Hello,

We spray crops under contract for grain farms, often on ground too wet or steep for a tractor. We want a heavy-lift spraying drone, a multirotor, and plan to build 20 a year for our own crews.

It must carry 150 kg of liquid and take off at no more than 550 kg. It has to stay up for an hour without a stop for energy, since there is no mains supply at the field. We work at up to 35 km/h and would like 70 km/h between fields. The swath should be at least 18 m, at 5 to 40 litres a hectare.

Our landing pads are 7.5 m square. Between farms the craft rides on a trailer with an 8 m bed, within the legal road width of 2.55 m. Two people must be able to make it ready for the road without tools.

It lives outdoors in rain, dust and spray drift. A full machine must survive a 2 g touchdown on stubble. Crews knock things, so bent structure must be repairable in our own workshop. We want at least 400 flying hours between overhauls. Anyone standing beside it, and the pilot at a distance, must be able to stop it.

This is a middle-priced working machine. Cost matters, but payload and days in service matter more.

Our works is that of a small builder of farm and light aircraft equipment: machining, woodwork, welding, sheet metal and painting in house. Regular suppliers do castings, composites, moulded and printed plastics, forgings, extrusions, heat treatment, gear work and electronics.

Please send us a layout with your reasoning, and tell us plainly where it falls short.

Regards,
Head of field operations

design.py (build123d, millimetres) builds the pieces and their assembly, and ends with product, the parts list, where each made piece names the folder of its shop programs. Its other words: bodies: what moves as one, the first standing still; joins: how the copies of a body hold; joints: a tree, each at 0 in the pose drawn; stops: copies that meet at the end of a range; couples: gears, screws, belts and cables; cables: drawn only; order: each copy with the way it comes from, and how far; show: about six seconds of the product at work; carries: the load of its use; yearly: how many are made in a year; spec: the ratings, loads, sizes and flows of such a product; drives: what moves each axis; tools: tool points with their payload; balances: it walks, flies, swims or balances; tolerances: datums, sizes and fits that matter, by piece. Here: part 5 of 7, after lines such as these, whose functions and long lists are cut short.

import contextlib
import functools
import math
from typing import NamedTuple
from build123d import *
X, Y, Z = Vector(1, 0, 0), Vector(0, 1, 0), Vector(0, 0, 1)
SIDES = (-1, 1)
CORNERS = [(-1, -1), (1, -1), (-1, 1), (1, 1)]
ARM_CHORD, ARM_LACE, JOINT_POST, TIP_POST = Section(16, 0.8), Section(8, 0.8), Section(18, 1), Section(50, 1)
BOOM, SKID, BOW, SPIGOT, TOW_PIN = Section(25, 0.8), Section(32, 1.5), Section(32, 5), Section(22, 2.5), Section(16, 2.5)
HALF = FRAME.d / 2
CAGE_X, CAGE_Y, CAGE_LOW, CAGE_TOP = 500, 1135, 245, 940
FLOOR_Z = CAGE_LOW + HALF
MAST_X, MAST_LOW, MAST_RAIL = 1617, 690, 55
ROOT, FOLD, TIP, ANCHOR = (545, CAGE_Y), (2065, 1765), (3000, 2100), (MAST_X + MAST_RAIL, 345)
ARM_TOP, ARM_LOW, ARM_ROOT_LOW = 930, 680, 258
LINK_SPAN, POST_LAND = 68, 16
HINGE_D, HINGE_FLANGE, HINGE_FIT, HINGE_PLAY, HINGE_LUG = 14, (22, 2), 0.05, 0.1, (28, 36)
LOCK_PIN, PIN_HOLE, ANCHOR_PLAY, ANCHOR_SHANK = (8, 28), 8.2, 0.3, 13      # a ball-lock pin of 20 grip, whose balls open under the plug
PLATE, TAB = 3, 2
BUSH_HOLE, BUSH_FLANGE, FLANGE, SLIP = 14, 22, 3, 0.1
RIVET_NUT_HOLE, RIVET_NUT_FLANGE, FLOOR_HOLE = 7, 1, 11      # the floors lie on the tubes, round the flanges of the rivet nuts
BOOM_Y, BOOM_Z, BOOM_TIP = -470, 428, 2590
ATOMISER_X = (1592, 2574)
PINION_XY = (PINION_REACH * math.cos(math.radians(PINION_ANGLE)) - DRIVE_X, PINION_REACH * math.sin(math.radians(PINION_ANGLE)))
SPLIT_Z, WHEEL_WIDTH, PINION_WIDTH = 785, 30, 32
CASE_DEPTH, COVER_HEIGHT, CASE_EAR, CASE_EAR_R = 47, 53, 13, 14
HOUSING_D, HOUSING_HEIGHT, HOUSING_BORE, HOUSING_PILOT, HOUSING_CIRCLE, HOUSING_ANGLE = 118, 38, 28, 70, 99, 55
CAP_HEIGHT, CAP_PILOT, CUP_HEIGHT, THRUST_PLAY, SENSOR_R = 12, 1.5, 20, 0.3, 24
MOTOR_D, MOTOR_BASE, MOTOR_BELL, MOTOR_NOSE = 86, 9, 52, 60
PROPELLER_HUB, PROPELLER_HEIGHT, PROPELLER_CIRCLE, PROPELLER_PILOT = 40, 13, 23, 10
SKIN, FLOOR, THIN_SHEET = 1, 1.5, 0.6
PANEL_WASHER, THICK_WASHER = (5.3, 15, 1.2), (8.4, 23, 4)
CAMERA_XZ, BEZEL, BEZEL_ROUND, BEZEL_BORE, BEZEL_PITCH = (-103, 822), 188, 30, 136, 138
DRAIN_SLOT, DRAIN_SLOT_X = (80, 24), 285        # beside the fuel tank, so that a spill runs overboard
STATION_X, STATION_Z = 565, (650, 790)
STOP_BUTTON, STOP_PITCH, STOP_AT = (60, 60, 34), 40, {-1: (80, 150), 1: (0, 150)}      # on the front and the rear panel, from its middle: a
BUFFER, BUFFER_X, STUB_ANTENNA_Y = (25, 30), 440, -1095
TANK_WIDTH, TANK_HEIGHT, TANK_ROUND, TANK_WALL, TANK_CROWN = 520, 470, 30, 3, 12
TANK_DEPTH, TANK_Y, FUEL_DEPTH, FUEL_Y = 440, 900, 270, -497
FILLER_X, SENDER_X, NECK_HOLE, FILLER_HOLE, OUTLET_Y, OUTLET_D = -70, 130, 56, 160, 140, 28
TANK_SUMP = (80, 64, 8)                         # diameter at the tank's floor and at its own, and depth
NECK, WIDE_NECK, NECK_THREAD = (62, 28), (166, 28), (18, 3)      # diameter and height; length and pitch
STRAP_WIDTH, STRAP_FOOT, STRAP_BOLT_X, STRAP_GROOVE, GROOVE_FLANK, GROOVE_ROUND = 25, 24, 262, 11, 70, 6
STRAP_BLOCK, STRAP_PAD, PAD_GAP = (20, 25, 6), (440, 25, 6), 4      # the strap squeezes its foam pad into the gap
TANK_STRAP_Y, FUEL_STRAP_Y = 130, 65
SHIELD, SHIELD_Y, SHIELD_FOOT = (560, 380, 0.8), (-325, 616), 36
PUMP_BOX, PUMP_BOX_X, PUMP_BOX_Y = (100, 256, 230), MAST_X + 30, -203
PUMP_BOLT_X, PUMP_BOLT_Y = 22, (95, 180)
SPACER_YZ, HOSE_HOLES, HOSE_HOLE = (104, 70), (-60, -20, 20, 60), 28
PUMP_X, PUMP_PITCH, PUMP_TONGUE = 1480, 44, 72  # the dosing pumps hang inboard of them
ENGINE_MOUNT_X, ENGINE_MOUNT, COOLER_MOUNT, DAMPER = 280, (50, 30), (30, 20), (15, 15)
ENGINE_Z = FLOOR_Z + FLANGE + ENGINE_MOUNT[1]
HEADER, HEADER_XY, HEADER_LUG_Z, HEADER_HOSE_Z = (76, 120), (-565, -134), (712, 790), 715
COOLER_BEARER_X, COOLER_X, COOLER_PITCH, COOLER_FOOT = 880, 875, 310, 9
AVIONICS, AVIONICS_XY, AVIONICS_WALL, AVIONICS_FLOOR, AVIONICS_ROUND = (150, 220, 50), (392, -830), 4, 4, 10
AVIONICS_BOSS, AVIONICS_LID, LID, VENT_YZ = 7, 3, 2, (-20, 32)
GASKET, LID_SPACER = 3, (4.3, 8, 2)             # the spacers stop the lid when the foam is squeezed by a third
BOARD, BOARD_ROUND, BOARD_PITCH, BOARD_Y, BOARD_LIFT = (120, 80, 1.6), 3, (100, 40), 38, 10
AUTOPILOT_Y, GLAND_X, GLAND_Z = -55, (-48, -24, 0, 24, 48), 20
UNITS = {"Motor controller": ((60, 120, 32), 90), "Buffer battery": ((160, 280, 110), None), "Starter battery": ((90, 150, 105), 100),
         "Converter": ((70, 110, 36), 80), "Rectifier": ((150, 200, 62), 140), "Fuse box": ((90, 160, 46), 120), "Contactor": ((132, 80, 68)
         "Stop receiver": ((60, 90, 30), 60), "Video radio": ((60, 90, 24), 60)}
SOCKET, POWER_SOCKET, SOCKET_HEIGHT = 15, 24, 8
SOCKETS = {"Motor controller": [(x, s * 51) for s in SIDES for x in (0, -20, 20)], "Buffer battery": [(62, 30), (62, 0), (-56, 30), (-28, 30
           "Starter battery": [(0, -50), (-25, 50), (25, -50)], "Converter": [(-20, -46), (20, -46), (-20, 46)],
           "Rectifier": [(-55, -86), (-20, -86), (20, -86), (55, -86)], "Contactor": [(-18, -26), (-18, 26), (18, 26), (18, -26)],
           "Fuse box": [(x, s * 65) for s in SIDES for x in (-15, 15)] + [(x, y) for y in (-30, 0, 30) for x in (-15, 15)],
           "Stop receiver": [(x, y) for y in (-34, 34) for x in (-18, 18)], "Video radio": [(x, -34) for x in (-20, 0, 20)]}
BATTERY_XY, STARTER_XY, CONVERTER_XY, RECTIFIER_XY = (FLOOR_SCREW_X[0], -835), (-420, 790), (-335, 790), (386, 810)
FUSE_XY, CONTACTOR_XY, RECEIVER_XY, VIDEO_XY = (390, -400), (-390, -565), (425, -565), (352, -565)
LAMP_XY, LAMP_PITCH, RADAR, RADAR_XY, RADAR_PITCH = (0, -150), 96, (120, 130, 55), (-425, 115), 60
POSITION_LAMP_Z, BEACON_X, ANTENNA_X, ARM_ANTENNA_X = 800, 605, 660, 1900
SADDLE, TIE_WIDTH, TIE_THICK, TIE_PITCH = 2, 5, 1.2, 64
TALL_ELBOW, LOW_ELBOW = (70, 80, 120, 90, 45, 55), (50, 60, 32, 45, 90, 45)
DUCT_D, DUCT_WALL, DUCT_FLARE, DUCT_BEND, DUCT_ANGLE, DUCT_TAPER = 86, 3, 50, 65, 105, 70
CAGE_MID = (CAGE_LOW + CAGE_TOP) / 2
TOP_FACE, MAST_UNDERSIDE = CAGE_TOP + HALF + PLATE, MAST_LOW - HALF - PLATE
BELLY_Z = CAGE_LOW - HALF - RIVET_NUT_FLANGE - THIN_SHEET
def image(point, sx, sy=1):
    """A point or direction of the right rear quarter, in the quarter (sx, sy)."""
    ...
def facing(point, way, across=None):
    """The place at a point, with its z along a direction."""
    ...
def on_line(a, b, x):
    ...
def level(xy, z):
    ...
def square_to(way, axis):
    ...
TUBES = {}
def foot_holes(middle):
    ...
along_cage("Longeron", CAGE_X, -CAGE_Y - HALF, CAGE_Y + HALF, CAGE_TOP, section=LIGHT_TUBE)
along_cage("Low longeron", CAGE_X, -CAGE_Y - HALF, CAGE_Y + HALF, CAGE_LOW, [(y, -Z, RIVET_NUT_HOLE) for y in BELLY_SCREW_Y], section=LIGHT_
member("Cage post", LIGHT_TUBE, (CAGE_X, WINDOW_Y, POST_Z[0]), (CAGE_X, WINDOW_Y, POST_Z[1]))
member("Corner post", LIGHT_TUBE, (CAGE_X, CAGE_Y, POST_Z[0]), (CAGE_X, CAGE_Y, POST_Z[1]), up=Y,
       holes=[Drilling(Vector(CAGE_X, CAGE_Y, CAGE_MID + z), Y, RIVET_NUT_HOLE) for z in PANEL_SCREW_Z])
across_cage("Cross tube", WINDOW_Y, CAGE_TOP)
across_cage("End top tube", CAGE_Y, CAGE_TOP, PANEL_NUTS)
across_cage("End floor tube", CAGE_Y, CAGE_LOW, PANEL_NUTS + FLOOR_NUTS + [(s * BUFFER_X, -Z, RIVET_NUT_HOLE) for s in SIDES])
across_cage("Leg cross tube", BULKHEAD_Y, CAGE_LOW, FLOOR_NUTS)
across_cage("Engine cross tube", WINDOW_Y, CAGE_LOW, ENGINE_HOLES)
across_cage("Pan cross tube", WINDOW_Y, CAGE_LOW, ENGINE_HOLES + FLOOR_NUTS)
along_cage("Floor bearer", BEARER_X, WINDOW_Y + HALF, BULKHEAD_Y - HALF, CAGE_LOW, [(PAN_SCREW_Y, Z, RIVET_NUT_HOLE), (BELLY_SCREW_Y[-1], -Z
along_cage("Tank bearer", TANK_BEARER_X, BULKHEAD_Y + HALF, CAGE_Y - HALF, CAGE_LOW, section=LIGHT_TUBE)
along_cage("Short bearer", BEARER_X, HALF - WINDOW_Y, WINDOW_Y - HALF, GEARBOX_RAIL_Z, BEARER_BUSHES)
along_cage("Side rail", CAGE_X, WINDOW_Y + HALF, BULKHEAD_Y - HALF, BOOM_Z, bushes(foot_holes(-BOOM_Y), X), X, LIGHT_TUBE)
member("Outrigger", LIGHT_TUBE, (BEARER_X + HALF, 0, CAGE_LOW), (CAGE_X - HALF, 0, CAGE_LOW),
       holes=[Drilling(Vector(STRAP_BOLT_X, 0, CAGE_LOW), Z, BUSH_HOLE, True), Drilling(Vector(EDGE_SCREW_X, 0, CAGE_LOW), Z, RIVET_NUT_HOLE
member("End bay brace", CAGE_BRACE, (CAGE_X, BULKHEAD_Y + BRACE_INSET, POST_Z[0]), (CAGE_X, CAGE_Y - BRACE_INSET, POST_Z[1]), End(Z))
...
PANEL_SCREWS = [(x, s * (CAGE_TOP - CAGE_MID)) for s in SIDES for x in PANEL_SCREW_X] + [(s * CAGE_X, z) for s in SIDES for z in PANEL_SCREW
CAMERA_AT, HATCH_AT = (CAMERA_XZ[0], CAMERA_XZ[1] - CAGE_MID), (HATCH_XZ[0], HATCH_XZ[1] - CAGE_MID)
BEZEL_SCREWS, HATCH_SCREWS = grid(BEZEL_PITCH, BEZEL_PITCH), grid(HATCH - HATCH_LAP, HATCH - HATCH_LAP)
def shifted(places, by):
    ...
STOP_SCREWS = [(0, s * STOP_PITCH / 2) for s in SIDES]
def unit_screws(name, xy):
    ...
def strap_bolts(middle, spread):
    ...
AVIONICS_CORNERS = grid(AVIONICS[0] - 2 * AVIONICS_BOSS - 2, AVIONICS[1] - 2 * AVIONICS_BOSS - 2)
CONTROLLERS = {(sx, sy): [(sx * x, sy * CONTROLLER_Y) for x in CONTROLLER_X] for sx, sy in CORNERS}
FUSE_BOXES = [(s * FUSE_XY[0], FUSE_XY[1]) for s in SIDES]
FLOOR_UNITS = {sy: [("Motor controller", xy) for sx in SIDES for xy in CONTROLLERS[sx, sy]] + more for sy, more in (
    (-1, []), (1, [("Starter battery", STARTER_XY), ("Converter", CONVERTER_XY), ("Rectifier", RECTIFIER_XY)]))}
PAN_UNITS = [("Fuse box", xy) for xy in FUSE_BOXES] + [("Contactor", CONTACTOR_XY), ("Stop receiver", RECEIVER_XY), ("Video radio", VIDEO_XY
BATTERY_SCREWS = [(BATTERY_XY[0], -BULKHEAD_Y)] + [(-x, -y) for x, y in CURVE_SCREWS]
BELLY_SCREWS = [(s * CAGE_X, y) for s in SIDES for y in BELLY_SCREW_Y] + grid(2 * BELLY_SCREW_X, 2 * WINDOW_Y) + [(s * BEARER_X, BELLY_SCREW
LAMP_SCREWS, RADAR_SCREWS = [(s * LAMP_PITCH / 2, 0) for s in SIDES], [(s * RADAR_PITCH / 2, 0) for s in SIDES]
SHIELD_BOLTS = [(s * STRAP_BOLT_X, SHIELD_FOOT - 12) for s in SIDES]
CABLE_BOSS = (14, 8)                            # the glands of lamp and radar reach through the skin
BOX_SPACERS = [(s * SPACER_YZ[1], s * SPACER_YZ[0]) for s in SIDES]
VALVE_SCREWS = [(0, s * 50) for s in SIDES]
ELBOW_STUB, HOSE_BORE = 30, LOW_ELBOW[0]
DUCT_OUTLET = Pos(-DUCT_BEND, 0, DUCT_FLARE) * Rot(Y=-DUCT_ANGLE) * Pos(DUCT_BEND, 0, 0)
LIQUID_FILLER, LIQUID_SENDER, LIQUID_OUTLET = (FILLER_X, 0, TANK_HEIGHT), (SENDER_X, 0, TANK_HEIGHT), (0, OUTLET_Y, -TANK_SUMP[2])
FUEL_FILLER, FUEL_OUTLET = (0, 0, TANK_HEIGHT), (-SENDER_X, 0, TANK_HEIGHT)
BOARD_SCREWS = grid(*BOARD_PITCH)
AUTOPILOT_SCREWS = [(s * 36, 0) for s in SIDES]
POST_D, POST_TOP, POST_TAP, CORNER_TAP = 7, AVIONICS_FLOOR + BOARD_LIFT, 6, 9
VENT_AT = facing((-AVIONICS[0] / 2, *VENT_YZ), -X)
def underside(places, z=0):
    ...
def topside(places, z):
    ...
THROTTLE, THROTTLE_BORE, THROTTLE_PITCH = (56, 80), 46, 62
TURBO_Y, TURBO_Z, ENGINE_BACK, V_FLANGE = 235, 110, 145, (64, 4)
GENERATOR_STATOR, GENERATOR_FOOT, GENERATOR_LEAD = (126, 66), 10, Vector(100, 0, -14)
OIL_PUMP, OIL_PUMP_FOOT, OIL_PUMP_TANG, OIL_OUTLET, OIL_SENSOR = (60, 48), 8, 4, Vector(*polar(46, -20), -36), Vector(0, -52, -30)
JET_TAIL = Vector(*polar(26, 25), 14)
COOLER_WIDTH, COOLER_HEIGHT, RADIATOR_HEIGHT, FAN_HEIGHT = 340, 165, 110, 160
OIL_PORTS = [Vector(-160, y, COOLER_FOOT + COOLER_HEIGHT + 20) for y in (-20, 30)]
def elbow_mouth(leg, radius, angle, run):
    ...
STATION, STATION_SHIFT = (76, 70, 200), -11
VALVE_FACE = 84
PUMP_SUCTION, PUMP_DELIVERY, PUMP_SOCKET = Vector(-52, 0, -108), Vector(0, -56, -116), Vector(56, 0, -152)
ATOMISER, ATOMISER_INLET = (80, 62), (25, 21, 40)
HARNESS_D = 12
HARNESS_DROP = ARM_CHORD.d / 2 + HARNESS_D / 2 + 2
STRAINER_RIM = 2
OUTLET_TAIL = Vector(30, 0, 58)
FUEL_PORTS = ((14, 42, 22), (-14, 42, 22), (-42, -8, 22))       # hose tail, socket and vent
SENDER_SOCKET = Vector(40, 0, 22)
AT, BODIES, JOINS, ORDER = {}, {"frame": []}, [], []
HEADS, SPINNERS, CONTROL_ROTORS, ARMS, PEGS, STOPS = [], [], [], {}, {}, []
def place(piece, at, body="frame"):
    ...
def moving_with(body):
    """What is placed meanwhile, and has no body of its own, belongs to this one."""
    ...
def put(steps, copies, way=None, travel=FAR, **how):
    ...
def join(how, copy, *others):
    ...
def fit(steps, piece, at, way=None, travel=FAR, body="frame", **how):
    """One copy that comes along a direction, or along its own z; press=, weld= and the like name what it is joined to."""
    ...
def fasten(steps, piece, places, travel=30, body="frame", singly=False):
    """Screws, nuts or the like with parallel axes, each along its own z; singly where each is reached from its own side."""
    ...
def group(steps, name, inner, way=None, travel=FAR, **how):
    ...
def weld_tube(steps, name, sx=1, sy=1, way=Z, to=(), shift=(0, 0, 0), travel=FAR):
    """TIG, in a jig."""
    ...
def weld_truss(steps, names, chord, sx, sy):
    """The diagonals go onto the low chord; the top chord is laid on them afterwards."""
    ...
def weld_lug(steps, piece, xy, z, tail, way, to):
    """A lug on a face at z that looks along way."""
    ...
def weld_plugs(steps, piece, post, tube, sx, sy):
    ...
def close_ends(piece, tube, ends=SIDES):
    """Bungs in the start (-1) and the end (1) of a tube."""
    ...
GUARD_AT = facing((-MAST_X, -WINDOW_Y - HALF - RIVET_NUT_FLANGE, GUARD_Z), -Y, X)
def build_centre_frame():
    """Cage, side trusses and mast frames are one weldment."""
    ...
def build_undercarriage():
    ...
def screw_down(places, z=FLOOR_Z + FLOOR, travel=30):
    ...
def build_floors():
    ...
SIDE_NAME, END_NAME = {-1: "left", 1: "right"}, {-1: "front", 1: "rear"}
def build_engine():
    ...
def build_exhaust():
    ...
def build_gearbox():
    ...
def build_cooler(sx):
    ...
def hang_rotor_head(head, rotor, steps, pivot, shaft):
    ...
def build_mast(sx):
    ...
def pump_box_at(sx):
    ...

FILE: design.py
def build_spray_gear(sx):
    at, steps = pump_box_at(sx), []
    fit(steps, "Pump box", at)
    fit(steps, "Spray controller", at * Pos(0, 0, SKIN), travel=150)
    fasten(steps, "Hexagon spacer", [at * p for p in topside(BOX_SPACERS, SKIN)], 150)
    fasten(steps, "Unit screw, thread lock", [at * p for p in underside(BOX_SPACERS + VALVE_SCREWS)])
    group(ORDER, f"{SIDE_NAME[sx]} pump box", steps, -Z, 300)
    bolts = [(sx * (MAST_X + PUMP_BOLT_X), -y) for y in PUMP_BOLT_Y]
    for seat in topside(bolts, MAST_UNDERSIDE + PLATE):
        fit(ORDER, "Frame screw, thread lock", seat, path=[[0, 0, 40], [0, -60 - seat.position.Y, 100], [sx * 300, 0, 0]])
    for seat in underside(bolts, MAST_UNDERSIDE - SKIN):
        fit(ORDER, "Nut M8", seat, path=[[0, 0, -22], [-sx * 100, 0, 0], [0, 0, -600]])
    steps, seat = [], at * Pos(0, 0, PUMP_BOX[0] - SKIN)
    fit(steps, "Pump box cover", seat)
    fasten(steps, "Grommet", [seat * Pos(0, y, 0) for y in HOSE_HOLES], 20)
    group(ORDER, f"{SIDE_NAME[sx]} pump cover", steps, path=[[-sx * 4, 0, 0], [0, 0, -300]])
    fasten(ORDER, "Unit screw, thread lock", [at * p for p in topside(BOX_SPACERS, PUMP_BOX[0])], 15)
    pump = facing((sx * PUMP_X, 0, MAST_UNDERSIDE), Z, X * sx)
    put(ORDER, [place("Pump head", pump), place("Dosing pump", pump)], -Z, 300)
    fasten(ORDER, "Unit screw, thread lock", [pump * p for p in topside(PUMP_BOLTS, PLATE)])
    # The boom
    steps, hanger_top = [], image(BOOM_HANGER.b, sx)
    boom = weld_tube(steps, "Boom tube", sx)
    hanger = weld_tube(steps, "Boom hanger", sx, to=[boom])
    stay = weld_tube(steps, "Boom stay", sx, 1, X, [hanger])
    stub = weld_tube(steps, "Boom stub", sx, to=[boom, stay])
    root = facing((sx * (FLANK + FLANGE), BOOM_Y, BOOM_Z), X * sx, Y)
    fit(steps, "Foot plate", root, -X * sx, 60, weld=[boom])
    fit(steps, "Foot plate", facing(hanger_top, Z, Y), travel=60, weld=[hanger])
    seats = [Vector(sx * x, BOOM_Y, BOOM_Z - BOOM.d / 2 - PLATE) for x in ATOMISER_X]
    for seat in seats:
        fit(steps, "Foot plate", facing(seat, Z, Y), -Z, 60, weld=[boom])
    group(ORDER, f"{SIDE_NAME[sx]} boom", steps, path=[[sx * 10, 0, 0], [0, 0, -20], [sx * 1400, 0, 0]])
    fasten(ORDER, "Frame screw, thread lock", [root * Pos(x, 0, PLATE) for x in foot_holes(0)], 25)
    fasten(ORDER, "Frame screw, thread lock", underside([(hanger_top.X, y) for y in foot_holes(BOOM_Y)], hanger_top.Z), 25)
    close_ends("Boom bung", boom, [1])
    close_ends("Stub bung", stub, [1])
    for seat, where in zip(seats, ("inner", "outer")):
        at, name = Pos(*seat), f"{SIDE_NAME[sx]} {where} atomiser"
        copies = [place("Atomiser", at), place("Atomiser disc", at * Pos(0, 0, -ATOMISER[1]), name)]
        put(ORDER, copies, -Z, 150)
        fasten(ORDER, "Joint screw, thread lock", [at * Pos(0, y, PLATE) for y in foot_holes(0)])
        SPINNERS.append((name, at, copies))


TIE_X = ((760, 1060, 1330, 1620, 1880), (2200, 2480, 2790))
PROPELLER_TURN = {-1: (0, 0), 1: (55, 20)}        # upper and lower blades from x, at the front and at the rear


def motor_places(sx, sy):
    """The upper and the lower motor plate of a tip post."""
    axis = image(MOTOR_AXIS, sx, sy)
    across = square_to(image(LEAN, sx, sy), axis)
    return facing(image(MOTOR_POST.b, sx, sy), axis, across), facing(image(MOTOR_POST.a, sx, sy), -axis, across)


def hang(xy, post):
    """A bush goes through each lug, and is screwed to the post's plug."""
    for z, way in ((post.b.Z + FLANGE, Z), (post.a.Z - FLANGE, -Z)):
        seat = facing((*xy, z), way)
        fit(ORDER, "Hinge bush", seat, travel=20)
        fasten(ORDER, "Frame screw, thread lock", [seat * Pos(0, 0, HINGE_SHANK + HINGE_FLANGE[1])])


def tie_harness(chord, copy, xs, sx, sy):
    ties = [place("Cable tie", facing(image(on_line(chord.a, chord.b, x), sx, sy), image(chord.up, sx, sy), image(chord.way, sx, sy))) for x in xs]
    put(ORDER, ties, in_place="tied")
    join("tie", copy, *ties)


def build_inner_arm(body, sx, sy):
    steps = []
    root = weld_tube(steps, "Root post", sx, sy)
    low = weld_tube(steps, "Inner low chord", sx, sy, INNER_WAY, [root])
    link = weld_tube(steps, "Link post", sx, sy, INNER_WAY, [low])
    laces = weld_truss(steps, INNER_LACING, low, sx, sy)
    top = weld_tube(steps, "Inner top chord", sx, sy, Z, [root, link, *laces])
    STOPS.append({"joint": body, "at": 0, "between": [top, PEGS["root", sx, sy]]})
    weld_plugs(steps, "Post plug", root, ROOT_POST, sx, sy)
    for z, way in ((LINK_POST.b.Z, Z), (LINK_POST.a.Z, -Z)):
        weld_lug(steps, "Hinge lug", (sx * FOLD[0], sy * FOLD[1]), z, -image(INNER_WAY, sx, sy), way, link)
    group(ORDER, body, steps, X * sx, 300)
    hang((sx * ROOT[0], sy * ROOT[1]), ROOT_POST)
    tie_harness(INNER_LOW, low, TIE_X[0], sx, sy)
    if sy < 0:
        stand_on_chord("Short antenna", "Arm tie", "Inner top chord", ARM_ANTENNA_X, sx)


def build_arm_tip(name, sx, sy):
    steps = []
    tip = weld_tube(steps, "Tip post", sx, sy)
    low = weld_tube(steps, "Outer chord", sx, sy, -OUTER_TOP.way, [tip], (0, 0, ARM_LOW - ARM_TOP))
    fold = weld_tube(steps, "Fold post", sx, sy, Z, [low])
    strut = weld_tube(steps, "Strut low chord", sx, sy, Z, [fold])
    anchor = weld_tube(steps, "Anchor post", sx, sy, Z, [strut])
    stay = weld_tube(steps, "Stay low chord", sx, sy, Z, [tip, anchor])
    for names, chord, top, posts in ((STAY_LACING, stay, "Stay top chord", (tip, anchor)), (STRUT_LACING, strut, "Strut top chord", (fold, anchor)), (OUTER_LACING, low, "Outer chord", (tip, fold))):
        laces = weld_truss(steps, names, chord, sx, sy)
        weld_tube(steps, top, sx, sy, Z, [*posts, *laces])
    weld_plugs(steps, "Post plug", fold, FOLD_POST, sx, sy)
    plugs = weld_plugs(steps, "Anchor plug", anchor, ANCHOR_POST, sx, sy)
    for at in motor_places(sx, sy):
        fit(steps, "Motor plate", at, travel=60, weld=[tip])
    group(ORDER, f"{name} arm tip", steps, image((1, 0.8, 0), sx, sy), 300)
    hang((sx * FOLD[0], sy * FOLD[1]), FOLD_POST)
    pin = fit(ORDER, "Lock pin", Pos(sx * ANCHOR[0], sy * ANCHOR[1], TOP_FACE), travel=LOCK_PIN[1] + 10, body=f"{name} lock pin")
    ARMS[name] = (sx, sy, [pin, plugs[1]])
    STOPS.append({"joint": f"{name} arm tip", "at": 0, "between": [anchor, PEGS["tip", sx, sy]]})
    for plate, where, hand, turn in zip(motor_places(sx, sy), ("upper", "lower"), (-sx * sy, sx * sy), PROPELLER_TURN[sy]):
        body, at, axis = f"{name} {where} rotor", plate * Pos(0, 0, PLATE), image(MOTOR_AXIS, sx, sy)
        along = square_to(X.rotate(Axis.Z, -sx * turn), axis)
        spun = facing(at.position, Plane(at).z_dir, along)
        copies = [place("Motor stator", at), place("Motor rotor", spun, body)]
        put(ORDER, copies, Plane(at).z_dir, 100)
        fasten(ORDER, "Motor screw, thread lock", [plate * p for p in underside(MOTOR_SCREWS)], 14, singly=True)
        hub = facing((spun * Pos(0, 0, MOTOR_NOSE + PROPELLER_HEIGHT / 2)).position, axis, along)
        fit(ORDER, "Anticlockwise propeller" if hand > 0 else "Clockwise propeller", hub, Plane(at).z_dir, 60, body)
        fit(ORDER, "Propeller clamp", spun * Pos(0, 0, MOTOR_NOSE + PROPELLER_HEIGHT), travel=30, body=body)
        fasten(ORDER, "Propeller screw, thread lock", [spun * p for p in topside(PROPELLER_SCREWS, MOTOR_NOSE + PROPELLER_HEIGHT + PLATE)], 40, body)
        CONTROL_ROTORS.append((body, at, axis, hand, copies, f"{name} arm tip"))
    tie_harness(OUTER_LOW, low, TIE_X[1], sx, sy)
    if sy > 0:
        tie_on("Position lamp", "Post tie", facing((sx * TIP[0], TIP[1], POSITION_LAMP_Z), X * sx, Z), tip)


def arm_name(sx, sy):
    return f"{END_NAME[sy]} {SIDE_NAME[sx]}"


def build_arm(sx, sy):
    name = arm_name(sx, sy)
    with moving_with(f"{name} inner arm"):
        build_inner_arm(f"{name} inner arm", sx, sy)
    with moving_with(f"{name} arm tip"):
        build_arm_tip(name, sx, sy)


def tie_on(piece, tie, at, tube):
    copy = fit(ORDER, piece, at, travel=100)
    ties = [place(tie, at * Pos(s * TIE_PITCH / 2, 0, 0)) for s in SIDES]
    put(ORDER, ties, in_place="tied")
    for held in (copy, tube):
        join("tie", held, *ties)

def copy_at(name, sx, sy):
    """The copy of a tube that lies in that quarter."""
    start = image(TUBES[name].a, sx, sy)
    return next(f"{name}-{k + 1}" for k, at in enumerate(AT[name]) if (at.position - start).length < 1)


def stand_on_chord(piece, tie, name, x, sx):
    tube = TUBES[name]
    tie_on(piece, tie, facing(image(on_line(tube.a, tube.b, x), sx, -1), Z, image(tube.way, sx, -1)), copy_at(name, sx, -1))


def slid_out(way, lift=8):
    """Lifted clear of the floor and its screws, and out through the end of the cage."""
    return [[0, 0, lift], list(way * 1400)]


def stand(name, xy, way):
    fit(ORDER, name, Pos(*xy, FLOOR_Z + FLOOR), path=slid_out(way))
    fasten(ORDER, "Unit screw, thread lock", underside(unit_screws(name, xy), FLOOR_Z), 15)


def screw_on_neck(steps, piece, at, tank):
    fit(steps, "Tank neck", at, travel=40, weld=[tank])
    fit(steps, piece, at * Pos(0, 0, NECK[1]), travel=550)


def bolt_down(places, z, nuts):
    """Into the outriggers' bushes, or with nuts under the floor."""
    fasten(ORDER, "Strap screw" if nuts else "Bush screw, thread lock", topside(places, z))
    if nuts:
        fasten(ORDER, "Nut M8", underside(places, FLOOR_Z), 20)


def strap_down(name, steps, y, spread, lift=8, nuts=True):
    """The tank goes in with its straps on."""
    deck, bolts = FLOOR_Z + FLOOR, strap_bolts(y, spread)
    for s in SIDES:
        inner, at = [], Pos(0, y + s * spread, deck)
        strap = fit(inner, "Tank strap", at)
        fit(inner, "Strap pad", at * Pos(0, 0, TANK_HEIGHT - STRAP_GROOVE + PAD_GAP), -Z, 500, glue=[strap])
        group(steps, strap.lower(), inner, Z, 600)
    group(ORDER, name, steps, path=slid_out(Y * math.copysign(1, y), lift))
    fasten(ORDER, "Strap block", topside(bolts, deck + THIN_SHEET), singly=True)
    bolt_down(bolts, deck + THIN_SHEET + STRAP_BLOCK[2], nuts)


AVIONICS_Z = FLOOR_Z + FLOOR + DAMPER[1]


def build_avionics():
    at, steps = Pos(*AVIONICS_XY, AVIONICS_Z), []
    fit(steps, "Avionics box", at)
    for s in SIDES:
        fasten(steps, "Cable gland", [at * facing((x, s * AVIONICS[1] / 2, GLAND_Z), Y * s) for x in GLAND_X])
    fit(steps, "Vent plug", at * VENT_AT, travel=30)
    fit(steps, "Interface board", at * Pos(0, BOARD_Y, POST_TOP), path=[[0, 0, 100]])
    fasten(steps, "Board screw, thread lock", [at * p for p in topside(shifted(BOARD_SCREWS, (0, BOARD_Y)), POST_TOP + BOARD[2])], 60)
    fit(steps, "Autopilot", at * Pos(0, AUTOPILOT_Y, POST_TOP), travel=100)
    fasten(steps, "Autopilot screw, thread lock", [at * p for p in topside(shifted(AUTOPILOT_SCREWS, (0, AUTOPILOT_Y)), POST_TOP + 3)], 60)
    fit(steps, "Avionics gasket", at * Pos(0, 0, AVIONICS[2]), travel=30)
    fasten(steps, "Lid spacer", [at * p for p in topside(AVIONICS_CORNERS, AVIONICS[2])])
    fit(steps, "Avionics lid", at * Pos(0, 0, AVIONICS[2] + LID_SPACER[2]), travel=30)
    fasten(steps, "Lid screw, thread lock", [at * p for p in topside(AVIONICS_CORNERS, AVIONICS[2] + LID_SPACER[2] + AVIONICS_LID)])
    fasten(steps, "Damper", [at * p for p in underside(AVIONICS_CORNERS)])
    group(ORDER, "avionics", steps, -Y, 600)
    fasten(ORDER, "Hatch screw, thread lock", underside(shifted(AVIONICS_CORNERS, AVIONICS_XY), FLOOR_Z), 15)


def build_bays():
    deck = FLOOR_Z + FLOOR
    for sy, y in zip(SIDES, SHIELD_Y):
        fit(ORDER, "Heat shield", Pos(0, y, deck), path=slid_out(Y * sy))
        bolt_down(shifted(SHIELD_BOLTS, (0, y)), deck + SHIELD[2], nuts=True)
    for name, xy in PAN_UNITS:
        stand(name, xy, -Y)
    steps, at = [], Pos(0, FUEL_Y, deck)
    tank = fit(steps, "Fuel tank", at)
    screw_on_neck(steps, "Fuel cap", at * Pos(*FUEL_FILLER), tank)
    screw_on_neck(steps, "Fuel pump", at * Pos(*FUEL_OUTLET), tank)
    strap_down("fuel tank", steps, FUEL_Y, FUEL_STRAP_Y, nuts=False)
    fit(ORDER, "Buffer battery", Pos(*BATTERY_XY, deck), path=slid_out(-Y))
    screw_down(BATTERY_SCREWS, deck + PLATE, 140)
    build_avionics()
    for sy in SIDES:
        for name, xy in FLOOR_UNITS[sy][::-1]:
            stand(name, xy, Y * sy)
        steps, at = [], Pos(0, sy * TANK_Y, deck) * Rot(Z=90 - 90 * sy)
        tank = fit(steps, "Liquid tank", at)
        filler = at * Pos(*LIQUID_FILLER)
        fit(steps, "Wide neck", filler, travel=40, weld=[tank])
        fit(steps, "Filler strainer", filler * Pos(0, 0, WIDE_NECK[1]), travel=150)
        fit(steps, "Tank lid", filler * Pos(0, 0, WIDE_NECK[1] + STRAINER_RIM), travel=40)
        screw_on_neck(steps, "Level sender", at * Pos(*LIQUID_SENDER), tank)
        fit(steps, "Tank outlet", at * facing(LIQUID_OUTLET, -Z, X), travel=150, weld=[tank])
        strap_down(f"{END_NAME[sy]} tank", steps, sy * TANK_Y, TANK_STRAP_Y, lift=110)


def panel_at(sy):
    return facing((0, sy * (CAGE_Y + HALF + RIVET_NUT_FLANGE), CAGE_MID), Y * sy, -X * sy)


def build_belly():
    steps, at = [], Pos(0, 0, BELLY_Z)
    fit(steps, "Belly skin", at)
    for name, xy, screws in (("Lamp bar", LAMP_XY, LAMP_SCREWS), ("Radar altimeter", RADAR_XY, RADAR_SCREWS)):
        fit(steps, name, at * Pos(*xy), -Z, 60)
        fasten(steps, "Unit screw, thread lock", topside(shifted(screws, xy), BELLY_Z + THIN_SHEET), 14)
    group(ORDER, "belly", steps, path=[[0, 0, -24], [-1200, 0, 0]])
    fasten(ORDER, "Panel washer", underside(BELLY_SCREWS, BELLY_Z))
    fasten(ORDER, "Panel screw, thread lock", underside(BELLY_SCREWS, BELLY_Z - PANEL_WASHER[2]))


def mount_stop_button(steps, sy):
    fit(steps, "Stop button", panel_at(sy) * Pos(*STOP_AT[sy], SKIN), travel=60)
    fasten(steps, "Unit screw, thread lock", [panel_at(sy) * p for p in underside(shifted(STOP_SCREWS, STOP_AT[sy]))])


def build_panels():
    station = facing((STATION_X, HALF + TAB - CAGE_Y, sum(STATION_Z) / 2), Y, X)
    fit(ORDER, "Stop station", station, path=[[300, 0, 0], [0, 0, 400]])
    fasten(ORDER, "Joint screw, thread lock", [facing((STATION_X, HALF - CAGE_Y, z), -Y) for z in STATION_Z])
    at, steps = panel_at(-1), []
    panel = fit(steps, "Front panel", at)
    for nut in fasten(steps, "Clinch nut", [at * p for p in underside(shifted(HATCH_SCREWS, HATCH_AT))]):
        join("press", nut, panel)
    fit(steps, "Camera", at * Pos(*CAMERA_AT), Y, 150)
    fit(steps, "Camera bezel", at * Pos(*CAMERA_AT, SKIN), travel=60)
    fasten(steps, "Unit screw, thread lock", [at * p for p in topside(shifted(BEZEL_SCREWS, CAMERA_AT), SKIN + LID)])
    fit(steps, "Hatch", at * Pos(*HATCH_AT, SKIN), travel=30)
    fasten(steps, "Hatch screw, thread lock", [at * p for p in topside(shifted(HATCH_SCREWS, HATCH_AT), SKIN + LID)])
    mount_stop_button(steps, -1)
    group(ORDER, "front panel", steps, -Y, 300)
    steps = []
    fit(steps, "Rear panel", panel_at(1))
    mount_stop_button(steps, 1)
    group(ORDER, "rear panel", steps, Y, 300)
    for sy in SIDES:
        fasten(ORDER, "Panel washer", [panel_at(sy) * p for p in topside(PANEL_SCREWS, SKIN)])
        fasten(ORDER, "Panel screw, thread lock", [panel_at(sy) * p for p in topside(PANEL_SCREWS, SKIN + PANEL_WASHER[2])])
    fit(ORDER, "Belt guard", GUARD_AT, travel=60)
    fasten(ORDER, "Unit screw, thread lock", [GUARD_AT * Pos(s * MAST_RAIL, 0, FLOOR) for s in SIDES])


build_centre_frame()
build_undercarriage()
build_floors()
build_engine()
build_gearbox()
for side in SIDES:
    build_cooler(side)
build_exhaust()
for side in SIDES:
    build_mast(side)
    build_spray_gear(side)
build_bays()
build_belly()
for corner in CORNERS:
    build_arm(*corner)
build_panels()
stand_on_chord("Beacon", "Chord tie", "Girder top chord", BEACON_X, -1)
for side in SIDES:
    stand_on_chord("Tall antenna", "Chord tie", "Side top chord", ANTENNA_X, side)
    fit(ORDER, "Stub antenna", Pos(side * CAGE_X, STUB_ANTENNA_Y, CAGE_TOP + HALF), travel=60, glue=[copy_at("Longeron", side, 1)])
for rotor_head in HEADS:
    hang_rotor_head(*rotor_head)


# ---------------------------------------------------------------- Cables and hoses

CABLES = []
BEND = 3.6                                      # radius of a bend, in diameters
PHASES, MAIN, STARTING, FEED, BRANCH, SIGNAL, THIN = 23, 14, 10, HARNESS_D, 8, 5, 3
SUCTION, DELIVERY, FUEL_HOSE, OIL_HOSE, COOLANT_HOSE = 22, 10, 12, 12, 30
LANE_X, LANE_Z, LANE_PITCH = 470, 412, 13       # looms lie one over another along both sides of the cage
POWER_X, POWER_Z, LINK_Y = 442, (448, 464, 486), -295      # the main cables lie inboard of them, and cross behind the heat shield
CROSS_Y, ROOF_LANE = 650, (1084, 912)
SAG, FOLD_LOOP, SUCTION_DROP, LOOP_Z = 8, 62, 34, 388
DECK = FLOOR_Z + FLOOR
HOSE_BLUE, HOSE_GREY, ORANGE = "#1c35b0 rubber", "#3a4048 rubber", "#d9731a rubber"


class Via(NamedTuple):
    """A point that a cable passes in a given direction."""
    at: Vector
    way: Vector


def carrier(point, arm):
    """The body that a point of an arm's cable moves with."""
    return "frame" if not arm or abs(point.X) < ROOT[0] + 15 else f"{arm} inner arm" if abs(point.X) < FOLD[0] else f"{arm} arm tip"


def cable(d, *stations, finish="black rubber", arm=None):
    """Straight from station to station, with a bend at each corner."""
    points = [s.at if isinstance(s, Via) else Vector(s) for s in stations]
    through = []
    for k, (station, here) in enumerate(zip(stations, points)):
        ways = [(b - a).normalized() for a, b in zip(points[max(k - 1, 0):k + 1], points[max(k - 1, 0) + 1:k + 2])]
        if isinstance(station, Via):
            through.append(station)
        elif len(ways) == 1 or ways[0].dot(ways[1]) > 0.9999:
            through.append(Via(here, ways[0]))
        else:
            half = math.radians(ways[0].get_angle(ways[1])) / 2
            reach = max(BEND * d * math.tan(half), d)
            crown = [Via(here + (ways[1] - ways[0]).normalized() * reach * math.tan(half / 2), ways[0] + ways[1])] if half > 0.35 else []
            through += [Via(here - ways[0] * reach, ways[0]), *crown, Via(here + ways[1] * reach, ways[1])]
    CABLES.append({"d": d, "finish": finish, "through": [[carrier(at, arm), [round(v, 2) for v in at], [round(v, 4) for v in way.normalized()]] for at, way in through]})


def socket(name, xy, k):
    return Vector(xy[0] + SOCKETS[name][k][0], xy[1] + SOCKETS[name][k][1], DECK + UNITS[name][0][2] + SOCKET_HEIGHT)


def controller_socket(sx, sy, k, end, side=0):
    """Of the upper (0) or lower (1) motor's controller, at its inner (-1) or outer (1) end; power in the middle, signals to each side."""
    return socket("Motor controller", CONTROLLERS[sx, sy][k], (3 if end * sy > 0 else 0) + (0, 2, 1)[side * sx])


def lane(k):
    return LANE_Z + k * LANE_PITCH


def over(a, z, plan, b):
    """Up from a, along a plan at the height z, and down to b."""
    return [a, (a.X, a.Y, z), *[(*xy, z) for xy in plan], (b.X, b.Y, z), b]


def side_lane(sx, *ys):
    return [(sx * LANE_X, y) for y in ys]


def gland(k, end, z, aside=0):
    """From its plug in the avionics box, out through a gland at the front (-1) or rear (1), and up to the height z."""
    x = AVIONICS_XY[0] + GLAND_X[k] + aside
    plug = BOARD_Y + end * BOARD[1] / 2 if end > 0 or abs(GLAND_X[k]) > 40 else AUTOPILOT_Y - 25
    riser = AVIONICS_XY[1] + end * (AVIONICS[1] / 2 + 42)
    return [(x, AVIONICS_XY[1] + plug, AVIONICS_Z + GLAND_Z), (x, riser, AVIONICS_Z + GLAND_Z), (x, riser, z)]


def at_height(z, plan):
    return [(*xy, z) for xy in plan]


def on_engine(x, y, z):
    return Vector(PINION_XY[0] + x, PINION_XY[1] + y, ENGINE_Z + z)


def beside(chord, x, across, up):
    """A point near a chord of the right rear quarter; across is positive toward the rear."""
    upward = square_to(Z, chord.way).normalized()
    return on_line(chord.a, chord.b, x) + upward.cross(chord.way) * across + upward * up


def imaged(stations, sx, sy):
    return [Via(image(s.at, sx, sy), image(s.way, sx, sy)) if isinstance(s, Via) else image(s, sx, sy) for s in stations]


def along_arm(across, drop, sag):
    """Through the ties of an arm, with slack at its middle joint."""
    stations = []
    for chord, xs in zip((INNER_LOW, OUTER_LOW), TIE_X):
        if stations:
            stations.append(Via(beside(chord, FOLD[0] - LINK_SPAN / 2, across, -drop - FOLD_LOOP), INNER_WAY))
        for x, onward in zip(xs, xs[1:] + (None,)):
            stations.append(Via(beside(chord, x, across, -drop), chord.way))
            if onward and sag:
                stations.append(Via(beside(chord, (x + onward) / 2, across, -drop - sag), chord.way))
    return stations


def wire_arm(sx, sy):
    inboard = -level(TIP, 0).normalized()
    for k, (plate, way) in enumerate(((MOTOR_POST.b, MOTOR_AXIS), (MOTOR_POST.a, -MOTOR_AXIS))):
        start, base = controller_socket(1, 1, k, 1), plate + way * (PLATE + MOTOR_BASE / 2)
        across, z = (k - 0.5) * (FEED + 0.6), 372 - 22 * k
        root = [start, (start.X, start.Y, z), (CAGE_X, 1078 + 12 * k, z), (610, 1092 + 18 * k, 292), beside(INNER_LOW, 700, across, -HARNESS_DROP - 8)]
        foot = level(TIP, ARM_LOW - HARNESS_DROP - 8 - 30 * k) + inboard * (125 + 25 * k) + inboard.cross(Z) * across
        tip = [foot, level(TIP, ARM_TOP - 130) + inboard * 82, base + inboard * 95] if k == 0 else [foot, base + inboard * 85]
        cable(FEED, *imaged(root + along_arm(across, HARNESS_DROP, SAG * (1 + k)) + tip + [base + inboard * (MOTOR_D / 2 - 2)], sx, sy), arm=arm_name(sx, sy))
        fuse = socket("Fuse box", FUSE_BOXES[sx > 0], (2 if sy > 0 else 0) + (k if sx > 0 else 1 - k))
        end = controller_socket(sx, sy, k, -1)
        cable(FEED, *over(fuse, lane(1 - k), side_lane(sx, fuse.Y + sy * 70, end.Y), end)[:-2], (end.X, end.Y, lane(1 - 3 * k)), end)
    cable(THIN, *over(controller_socket(sx, sy, 0, -1, 1), DECK + 62, [], controller_socket(sx, sy, 1, -1, -1)))
    if sy > 0:
        start, lamp = controller_socket(1, 1, 1, 1, 1), level(TIP, POSITION_LAMP_Z) + X * (TIP_POST.d / 2 + 10)
        root = [start, (start.X, start.Y, 320), (CAGE_X, 1106, 320), (610, 1122, 310), beside(INNER_LOW, 690, -16, 0)]
        tip = [beside(OUTER_LOW, 2900, -7.4, -12), level(TIP, ARM_LOW - 22) + Vector(-20, -32, 0), lamp + Vector(-6, -26, -90), lamp + Vector(0, -34, 0), lamp - Y * 15]
        cable(THIN, *imaged(root + along_arm(-7.4, 7.6, 0) + tip, sx, sy), arm=arm_name(sx, sy))


def wire_power():
    rectifier = lambda k: socket("Rectifier", RECTIFIER_XY, k)
    battery = lambda k: socket("Buffer battery", BATTERY_XY, k)
    contactor = lambda k: socket("Contactor", CONTACTOR_XY, k)
    converter = lambda k: socket("Converter", CONVERTER_XY, k)
    left, right = [lambda k, xy=xy: socket("Fuse box", xy, k) for xy in FUSE_BOXES]
    lead = level(PINION_AXES[1], SPLIT_Z - CASE_DEPTH) + GENERATOR_LEAD
    low, middle, high = POWER_Z
    cable(PHASES, lead, (POWER_X, lead.Y, lead.Z), *at_height(high, [(POWER_X, lead.Y), (POWER_X, 540), tuple(rectifier(1))[:2]]), rectifier(1))
    for k, z, finish in ((0, low, ORANGE), (1, middle, "black rubber")):
        cable(MAIN, *over(rectifier(2 + k), z, [(POWER_X, 560), (POWER_X, -CROSS_Y), (-310, -CROSS_Y)], battery(k)), finish=finish)
    link = [(s * 315, LINK_Y) for s in SIDES]
    for a, z, plan, b in ((battery(3), low, [], contactor(0)), (contactor(1), low, [], left(4)), (contactor(2), middle, link, right(6))):
        cable(MAIN, *over(a, z, plan, b), finish=ORANGE)
    cable(MAIN, *over(battery(2), middle, [(-POWER_X, -520)], left(6)))
    cable(MAIN, *over(left(7), high, link, right(4)))
    fan = Vector(-COOLER_X + 165, 0, 610)
    cable(BRANCH, *over(left(9), lane(-1), [(-345, -320)], Vector(-345, -200))[:-1], (-440, -110, fan.Z), fan + X * 120, fan)
    cable(BRANCH, *over(rectifier(0), lane(-2), [(280, CROSS_Y), (-280, CROSS_Y)], converter(1)))
    cable(BRANCH, *over(converter(2), lane(0), [], socket("Starter battery", STARTER_XY, 1)))
    for k, z, finish in ((0, lane(2), "#b3231c rubber"), (2, lane(3), "black rubber")):
        starter = on_engine(-108, -172, z - ENGINE_Z)
        cable(STARTING, *over(socket("Starter battery", STARTER_XY, k), z, side_lane(-1, 640), Vector(-LANE_X, starter.Y, 0))[:-1], starter, finish=finish)
    cable(SIGNAL, *gland(4, 1, lane(8)), *at_height(lane(8), side_lane(1, -600, CROSS_Y) + [(-290, CROSS_Y), tuple(converter(0))[:2]]), converter(0))

def wire_signals():
    # Engine control unit, and what it runs
    cable(SIGNAL, *gland(3, 1, lane(5)), *at_height(lane(5), side_lane(1, -590, -250) + [(20, -250)]), on_engine(42, -145, lane(5) - ENGINE_Z))
    servo = AT["Throttle body"][0] * Pos(0, 67, THROTTLE[1] / 2)
    loop = servo.position - Y * 24
    cable(SIGNAL, on_engine(80, -145, 215), (loop.X, loop.Y, ENGINE_Z + 215), loop, servo.position)
    tail, plug, vent = [(AT["Fuel pump"][0] * Pos(port)).position for port in FUEL_PORTS]
    inlet = on_engine(-32, -205, 285)
    cable(FUEL_HOSE, tail, (tail.X, -330, tail.Z), (inlet.X, -270, inlet.Z), inlet, finish=HOSE_GREY)
    cable(BRANCH, vent, (-DRAIN_SLOT_X, vent.Y, vent.Z), (-DRAIN_SLOT_X, vent.Y, BELLY_Z - 5), finish=HOSE_GREY)
    control = on_engine(-20, -145, 215)
    cable(SIGNAL, plug, (plug.X, -320, plug.Z), (control.X, -220, control.Z), control)
    sensor, control = AT["Oil pump"][0].position + OIL_SENSOR, on_engine(-40, -145, 232)
    cable(THIN, sensor, sensor - Y * 80, (sensor.X - 25, -140, control.Z), control - Y * 70, control)
    # Autopilot, and the CAN bus from controller to controller
    cable(SIGNAL, *[(AVIONICS_XY[0], AVIONICS_XY[1] + y, AVIONICS_Z + GLAND_Z) for y in (BOARD_Y - BOARD[1] / 2, AUTOPILOT_Y + 25)])
    bus = lambda sx, sy, k: controller_socket(sx, sy, k, -1, 2 * k - 1)
    cable(THIN, *gland(2, -1, lane(-5)), (*tuple(bus(1, -1, 0))[:2], lane(-5)), bus(1, -1, 0))
    for sx in SIDES:
        cable(THIN, *over(bus(sx, -1, 1), lane(-6), [], bus(sx, 1, 1))[:2], *[(sx * (LANE_X + 9), y, z) for y, z in ((-975, lane(-6)), (-960, lane(5)), (960, lane(5)), (975, lane(-6)))],
              *over(bus(sx, -1, 1), lane(-6), [], bus(sx, 1, 1))[2:])
    cable(THIN, *over(bus(1, 1, 0), lane(1), [(290, 900), (290, CROSS_Y), (-290, CROSS_Y), (-290, 900)], bus(-1, 1, 0)))
    # Belly: radar and lamp bar
    radar = [(LANE_X - 12, -930), (LANE_X - 12, LINK_Y + 20), (-LANE_X + 12, LINK_Y + 20), (-LANE_X + 12, RADAR_XY[1])]
    cable(THIN, *gland(0, -1, lane(7), 1.6), *over(Vector(), lane(7), radar, level(RADAR_XY, BELLY_Z + CABLE_BOSS[1]))[2:])
    cable(THIN, *gland(0, 1, lane(-4), 1.6), *over(Vector(), lane(-4), [(310, -600), (310, -300), (0, -200)], level(LAMP_XY, BELLY_Z + CABLE_BOSS[1]))[2:])
    beacon = image(beside(GIRDER_TOP, BEACON_X, 0, 28), -1, -1)
    cable(THIN, *gland(0, 1, lane(7), -1.6), *at_height(lane(7), [(280, -CROSS_Y), (-LANE_X, -CROSS_Y), (-LANE_X, -215)]), (-LANE_X, -215, 910), (-550, -215, 910),
          beacon + Vector(0, -60, -40), beacon - Y * 60, beacon - Y * 25)
    # Camera and video radio
    y, z = ROOF_LANE
    video = lambda k: socket("Video radio", VIDEO_XY, k)
    stub = lambda sx: [(sx * (CAGE_X - 40), STUB_ANTENNA_Y, z - 14), *[(sx * x, STUB_ANTENNA_Y, CAGE_TOP + HALF + 2.5) for x in (CAGE_X - 40, CAGE_X - 10)]]
    camera = Vector(CAMERA_XZ[0] + 66, -1090, CAMERA_XZ[1])
    cable(THIN, *gland(0, -1, lane(-5), -1.6), *over(Vector(), lane(-5), [(306, -950), (306, -CROSS_Y)], video(2))[2:])
    cable(SIGNAL, *over(video(1), lane(-6), [(296, -CROSS_Y)], Vector(296, -960, 700)), (296, camera.Y, camera.Z), camera)
    cable(THIN, *over(video(0), lane(-7), [(286, -CROSS_Y)], Vector(286, -945, z - 14)), (286, STUB_ANTENNA_Y, z - 14), *stub(-1))
    # Stop chain: board, stop station, stop receiver, and from there contactor and ignition
    receiver = lambda k: socket("Stop receiver", RECEIVER_XY, k)
    station = lambda dx: Vector(STATION_X - 18 + dx, -1085, sum(STATION_Z) / 2 - STATION[2] / 2)
    cable(SIGNAL, *gland(4, -1, 560), (station(12).X, -1060, 560), station(12) - Z * 30, station(12))
    cable(SIGNAL + 1, *over(receiver(1), lane(-4), [(456, -CROSS_Y)], Vector(446, -880, 530)), (455, -1040, 530), station(-12) - Z * 90, station(-12))
    front, rear = [(panel_at(sy) * Pos(*STOP_AT[sy], SKIN - CABLE_BOSS[1])).position for sy in SIDES]
    ahead, behind = [station(0) + Y * (s * 19) - Z * 30 for s in SIDES]
    cable(SIGNAL, ahead + Z * 30, ahead, (280, ahead.Y, ahead.Z), (280, ahead.Y, front.Z), (front.X, ahead.Y, front.Z), front)
    cable(SIGNAL, behind + Z * 30, behind, *at_height(behind.Z, side_lane(1, behind.Y, -800)), *at_height(lane(9), side_lane(1, -640, 1100)),
          (LANE_X, 1100, rear.Z), (rear.X, 1100, rear.Z), rear)
    cable(SIGNAL, *over(receiver(2), lane(-2), [(290, -CROSS_Y), (-300, -CROSS_Y)], socket("Contactor", CONTACTOR_XY, 3)))
    ignition = on_engine(15, -145, 232)
    cable(SIGNAL, *over(receiver(3), lane(-4), [(456, -480)], Vector(456, -230, ignition.Z + 25)), (ignition.X, -230, ignition.Z), ignition)
    cable(THIN, *over(receiver(0), lane(-5), [(404, -CROSS_Y)], Vector(404, -880, z - 14)), *stub(1))
    # The autopilot's antennas
    for sx, k in zip(SIDES, (1, 3)):
        for aside, chord, x, foot in ((-1.6, BRACE_TOP, ANTENNA_X, 10), (1.6, INNER_TOP, ARM_ANTENNA_X, 8)):
            top = chord.section.d / 2
            run = [(LANE_X - 30, y - 20 + 4 * aside, z), (530, y - 20 + 4 * aside, z - 4)]
            run += [beside(chord, 600, -top - 4, -20), beside(chord, 640, -top - 2, 0), beside(chord, x - 90, -top - 2, 0)] if x > 1000 else []
            run += [beside(chord, x, -45, -20 if x < 1000 else 0), beside(chord, x, -45, top + 8) if x < 1000 else beside(chord, x, -25, top + 6), beside(chord, x, -foot, top + 7)]
            cable(THIN, *gland(k, -1, z - 60 + 4 * aside, aside), (300 * sx + 80, -y + 20 - 4 * aside, z), *imaged(run, sx, -1), arm=x > 1000 and arm_name(sx, -1))


def plumb_side(sx):
    """Tank to pump, pump to spray controller, that to the atomisers, and their cables."""
    wall, z = PUMP_BOX_X - PUMP_BOX[0] / 2, MAST_UNDERSIDE - PUMP_BOX[2] / 2
    ports = [PUMP_BOX_Y + y for y in HOSE_HOLES]
    port = lambda k, dy=0, dz=0, out=SKIN + VALVE_FACE - PUMP_BOX[0]: Vector(wall - out, ports[k] + dy, z + dz)
    girder = lambda x, y, dz: Vector(x, y, on_line(GIRDER_LOW.a, GIRDER_LOW.b, x).Z + dz)
    sy = sx                                     # the left pump empties the front tank and the right pump the rear one
    tail = Vector(OUTLET_TAIL.X, TANK_Y + OUTLET_Y, DECK - TANK_SUMP[2] - OUTLET_TAIL.Z)
    suction, delivery, plug = [Vector(PUMP_X, 0, MAST_UNDERSIDE) + at for at in (PUMP_SUCTION, PUMP_DELIVERY, PUMP_SOCKET)]
    under = [on_line(BRACE_LOW.a, BRACE_LOW.b, x) - Z * SUCTION_DROP for x in (660, 1240)]
    floor = [(x, y, CAGE_LOW - HALF - SUCTION / 2 - 2) for x, y in ((230, CAGE_Y - 60), (540, CAGE_Y - 60))]
    cable(SUCTION, *imaged([tail, tail + X * 50, *floor, *under, Via(suction + Vector(-100, 110, -24), Vector(0.1, -1, 0.05)), Via(suction, X)], sx, sy))
    if sx > 0:                                  # the right delivery hose hangs in a loop
        bight = [Via(level(tuple(delivery)[:2], LOOP_Z + 58), -Z), Via(Vector(PUMP_X + 58, delivery.Y, LOOP_Z), X), Via(Vector(PUMP_X + 116, delivery.Y, LOOP_Z + 58), Z),
                 Via(Vector(PUMP_X + 62, -72, 522), Vector(-1, -0.4, 0.6)), Via(Vector(PUMP_X + 26, -108, 548), Vector(0, -1, 0.35))]
    else:
        bight = [Via(delivery + Vector(0, -42, -42), -Y), Via(delivery + Vector(8, -84, -18), Vector(0.4, -0.3, 0.85))]
    cable(DELIVERY + 2, *imaged([Via(delivery, -Z), *bight, Via(port(3, out=30), X), port(3)], sx, 1))
    cable(SIGNAL + 1, *imaged([plug, plug + X * 32, (plug.X + 32, -110, plug.Z), port(2, 0, -5, 50) + Y * 30, port(2, 0, -5, 50), port(2, 0, -5)], sx, 1))
    sender = Vector(SENDER_X + SENDER_SOCKET.X, sy * TANK_Y, DECK + TANK_HEIGHT + NECK[1] + SENDER_SOCKET.Z)
    cable(THIN, *imaged([sender, (LANE_X + 11, sender.Y, sender.Z), *at_height(lane(10), [(LANE_X + 11, sender.Y), (LANE_X + 11, -225)]), (LANE_X + 11, -225, 300),
                         girder(620, -225, 14), girder(1190, -225, 14), girder(1260, -225, -20), port(2, 0, 5, 120), port(2, 0, 5)], sx, 1))
    fuse = socket("Fuse box", FUSE_BOXES[sx > 0], 8 + (sx > 0))
    out = lambda y, dy, dz: imaged([(450, y, 300 + 2 * dy), girder(620, y, 14), girder(1190, y, 14), port(1, dy, dz, 120), port(1, dy, dz)], sx, 1)
    cable(SIGNAL + 1, fuse, fuse + Z * 37, (sx * 440, -345, 345), (sx * 430, -260, 335), *out(-211, 4, 4))
    cable(SIGNAL, *gland(1 + (sx > 0), 1, lane(-3)), *at_height(lane(-3), [(328 + 5 * sx, -600), (328 + 5 * sx, -290)] + ([(-325, -290)] if sx < 0 else [])), *out(-218, -4, 4))
    sensor = Vector(sx * MAST_X + SENSOR_R, 0, MAST_UNDERSIDE - HOUSING_HEIGHT - CUP_HEIGHT - 22)
    cable(THIN, sensor, sensor - Z * 62, *imaged([port(1, 150, -40, 30), port(1, 0, -40, 30), port(1, 0, -6, 30), port(1, 0, -6)], sx, 1))
    for k, x in enumerate(ATOMISER_X):
        for d, s, dy, dz in ((DELIVERY, 1, 11 * (k - 0.5), 0), (SIGNAL, -1, 0, 17 * (0.5 - k))):
            inlet = Vector(x + s * ATOMISER_INLET[0], BOOM_Y + ATOMISER_INLET[1], BOOM_Z - BOOM.d / 2 - PLATE + ATOMISER_INLET[2])
            drop = port(0, dy, dz, (34, 58, 80, 22)[k + 2 * (s < 0)])
            run = [port(0, dy, dz), drop]
            if k == 0:
                run += [(drop.X, -385, 540 if s > 0 else 570), (inlet.X, inlet.Y + 4 * (s < 0), 520)]
            else:
                y, high = BOOM_Y + 19, BOOM_Z - (s < 0) * 9
                run += [(drop.X, -370, high + 20), (1700, y, high), (2330, y, high), (2470, y, 555 if s > 0 else high), *([] if s > 0 else [(2495, y, 490)]), (inlet.X, inlet.Y, 555 if s > 0 else 490)]
            cable(d, *imaged(run + [inlet], sx, 1), finish=HOSE_GREY if s > 0 else "black rubber")


def plumb_engine():
    seat = AT["Radiator"][0].position.Z + COOLER_FOOT
    head = on_engine(-280, -20, 288)
    outer, inner = [Vector(HEADER_XY[0] + s * (HEADER[0] / 2 + 8), HEADER_XY[1], HEADER_HOSE_Z) for s in SIDES]
    cable(COOLANT_HOSE, (-730, outer.Y, seat + RADIATOR_HEIGHT), (-730, outer.Y, outer.Z), outer, finish=HOSE_BLUE)
    cable(COOLANT_HOSE, inner, inner + X * 90, (head.X, head.Y, inner.Z), head, finish=HOSE_BLUE)
    cable(COOLANT_HOSE, (-COOLER_X + 195, 110, seat + 70), on_engine(-348, 110 - PINION_XY[1], seat + 70 - ENGINE_Z))
    spigot = Plane(AT["Charge duct"][0] * DUCT_OUTLET * Pos(0, 0, DUCT_TAPER + ELBOW_STUB))
    throttle = (AT["Throttle body"][0] * Pos(0, 0, THROTTLE[1])).position
    knee = spigot.origin + spigot.z_dir * ((throttle.Z - spigot.origin.Z) / spigot.z_dir.Z)
    cable(HOSE_BORE, spigot.origin, knee, throttle + X * 60, throttle, finish="#2b2f31 rubber")
    mouth, turbo = (AT["Low hose elbow"][0] * elbow_mouth(*LOW_ELBOW[2:])).position, on_engine(0, 175, TURBO_Z + 62)
    cable(HOSE_BORE, mouth + X * 20, (470, mouth.Y, mouth.Z), (260, turbo.Y, mouth.Z), (turbo.X, turbo.Y, mouth.Z), turbo, finish="aluminium")
    # Gearbox oil: pump, cooler, jet
    warm, cool = [AT["Charge cooler"][0].position + port for port in OIL_PORTS]
    for unit, tail, reach, via, port in (("Oil pump", OIL_OUTLET, 16, [(100, 0), (400, warm.Y)], warm), ("Oil jet", JET_TAIL, 90, [(330, cool.Y)], cool)):
        start = AT[unit][0].position + tail
        cable(OIL_HOSE, start, start + square_to(tail, Z).normalized() * reach, *at_height(start.Z, via + [tuple(port)[:2]]), port, finish=HOSE_GREY)


for corner in CORNERS:
    wire_arm(*corner)
wire_power()
wire_signals()
for side in SIDES:
    plumb_side(side)
plumb_engine()


def copies(name, piece):
    return [at * piece for at in AT[name]]


if __name__ == "__main__":
    assembly = Compound(children=[
        *copies("Longeron", make_longeron()),  # Longeron
        *copies("Low longeron", make_low_longeron()),  # Low longeron
        *copies("Cage post", make_cage_post()),  # Cage post
        *copies("Corner post", make_corner_post()),  # Corner post
        *copies("Cross tube", make_cross_tube()),  # Cross tube
        *copies("End top tube", make_end_top_tube()),  # End top tube
        *copies("End floor tube", make_end_floor_tube()),  # End floor tube
        *copies("Leg cross tube", make_leg_cross_tube()),  # Leg cross tube
        *copies("Engine cross tube", make_engine_cross_tube()),  # Engine cross tube
        *copies("Pan cross tube", make_pan_cross_tube()),  # Pan cross tube
        *copies("Floor bearer", make_floor_bearer()),  # Floor bearer
        *copies("Tank bearer", make_tank_bearer()),  # Tank bearer
        *copies("Short bearer", make_short_bearer()),  # Short bearer
        *copies("Side rail", make_side_rail()),  # Side rail
        *copies("Floor brace", make_floor_brace()),  # Floor brace
        *copies("Outrigger", make_outrigger()),  # Outrigger
        *copies("End bay brace", make_end_bay_brace()),  # End bay brace
        *copies("Mid bay brace", make_mid_bay_brace()),  # Mid bay brace
        *copies("Roof brace", make_roof_brace()),  # Roof brace
        *copies("Girder top chord", make_girder_top_chord()),  # Girder top chord
        *copies("Girder low chord", make_girder_low_chord()),  # Girder low chord
        *copies("Side top chord", make_side_top_chord()),  # Side top chord
        *copies("Side low chord", make_side_low_chord()),  # Side low chord
        *copies("Girder diagonal A", make_girder_diagonal_a()),  # Girder diagonal A
        *copies("Girder diagonal B", make_girder_diagonal_b()),  # Girder diagonal B
        *copies("Girder diagonal C", make_girder_diagonal_c()),  # Girder diagonal C
        *copies("Girder diagonal D", make_girder_diagonal_d()),  # Girder diagonal D
        *copies("Side diagonal A", make_side_diagonal_a()),  # Side diagonal A
        *copies("Side diagonal B", make_side_diagonal_b()),  # Side diagonal B
        *copies("Side diagonal C", make_side_diagonal_c()),  # Side diagonal C
        *copies("Side diagonal D", make_side_diagonal_d()),  # Side diagonal D
        *copies("Cooler bearer", make_cooler_bearer()),  # Cooler bearer
        *copies("Mast top rail", make_mast_top_rail()),  # Mast top rail
        *copies("Mast low rail", make_mast_low_rail()),  # Mast low rail
        *copies("Mast outer rail", make_mast_outer_rail()),  # Mast outer rail
        *copies("Mast post", make_mast_post()),  # Mast post
        *copies("Mast knee", make_mast_knee()),  # Mast knee
        *copies("Mast diagonal", make_mast_diagonal()),  # Mast diagonal
        *copies("Root post", make_root_post()),  # Root post
        *copies("Link post", make_link_post()),  # Link post
        *copies("Inner top chord", make_inner_top_chord()),  # Inner top chord
        *copies("Inner low chord", make_inner_low_chord()),  # Inner low chord
        *copies("Inner diagonal A", make_inner_diagonal_a()),  # Inner diagonal A
        *copies("Inner diagonal B", make_inner_diagonal_b()),  # Inner diagonal B
        *copies("Inner diagonal C", make_inner_diagonal_c()),  # Inner diagonal C
        *copies("Inner diagonal D", make_inner_diagonal_d()),  # Inner diagonal D
        *copies("Inner diagonal E", make_inner_diagonal_e()),  # Inner diagonal E
        *copies("Fold post", make_fold_post()),  # Fold post
        *copies("Anchor post", make_anchor_post()),  # Anchor post
        *copies("Tip post", make_tip_post()),  # Tip post
        *copies("Outer chord", make_outer_chord()),  # Outer chord
        *copies("Stay top chord", make_stay_top_chord()),  # Stay top chord
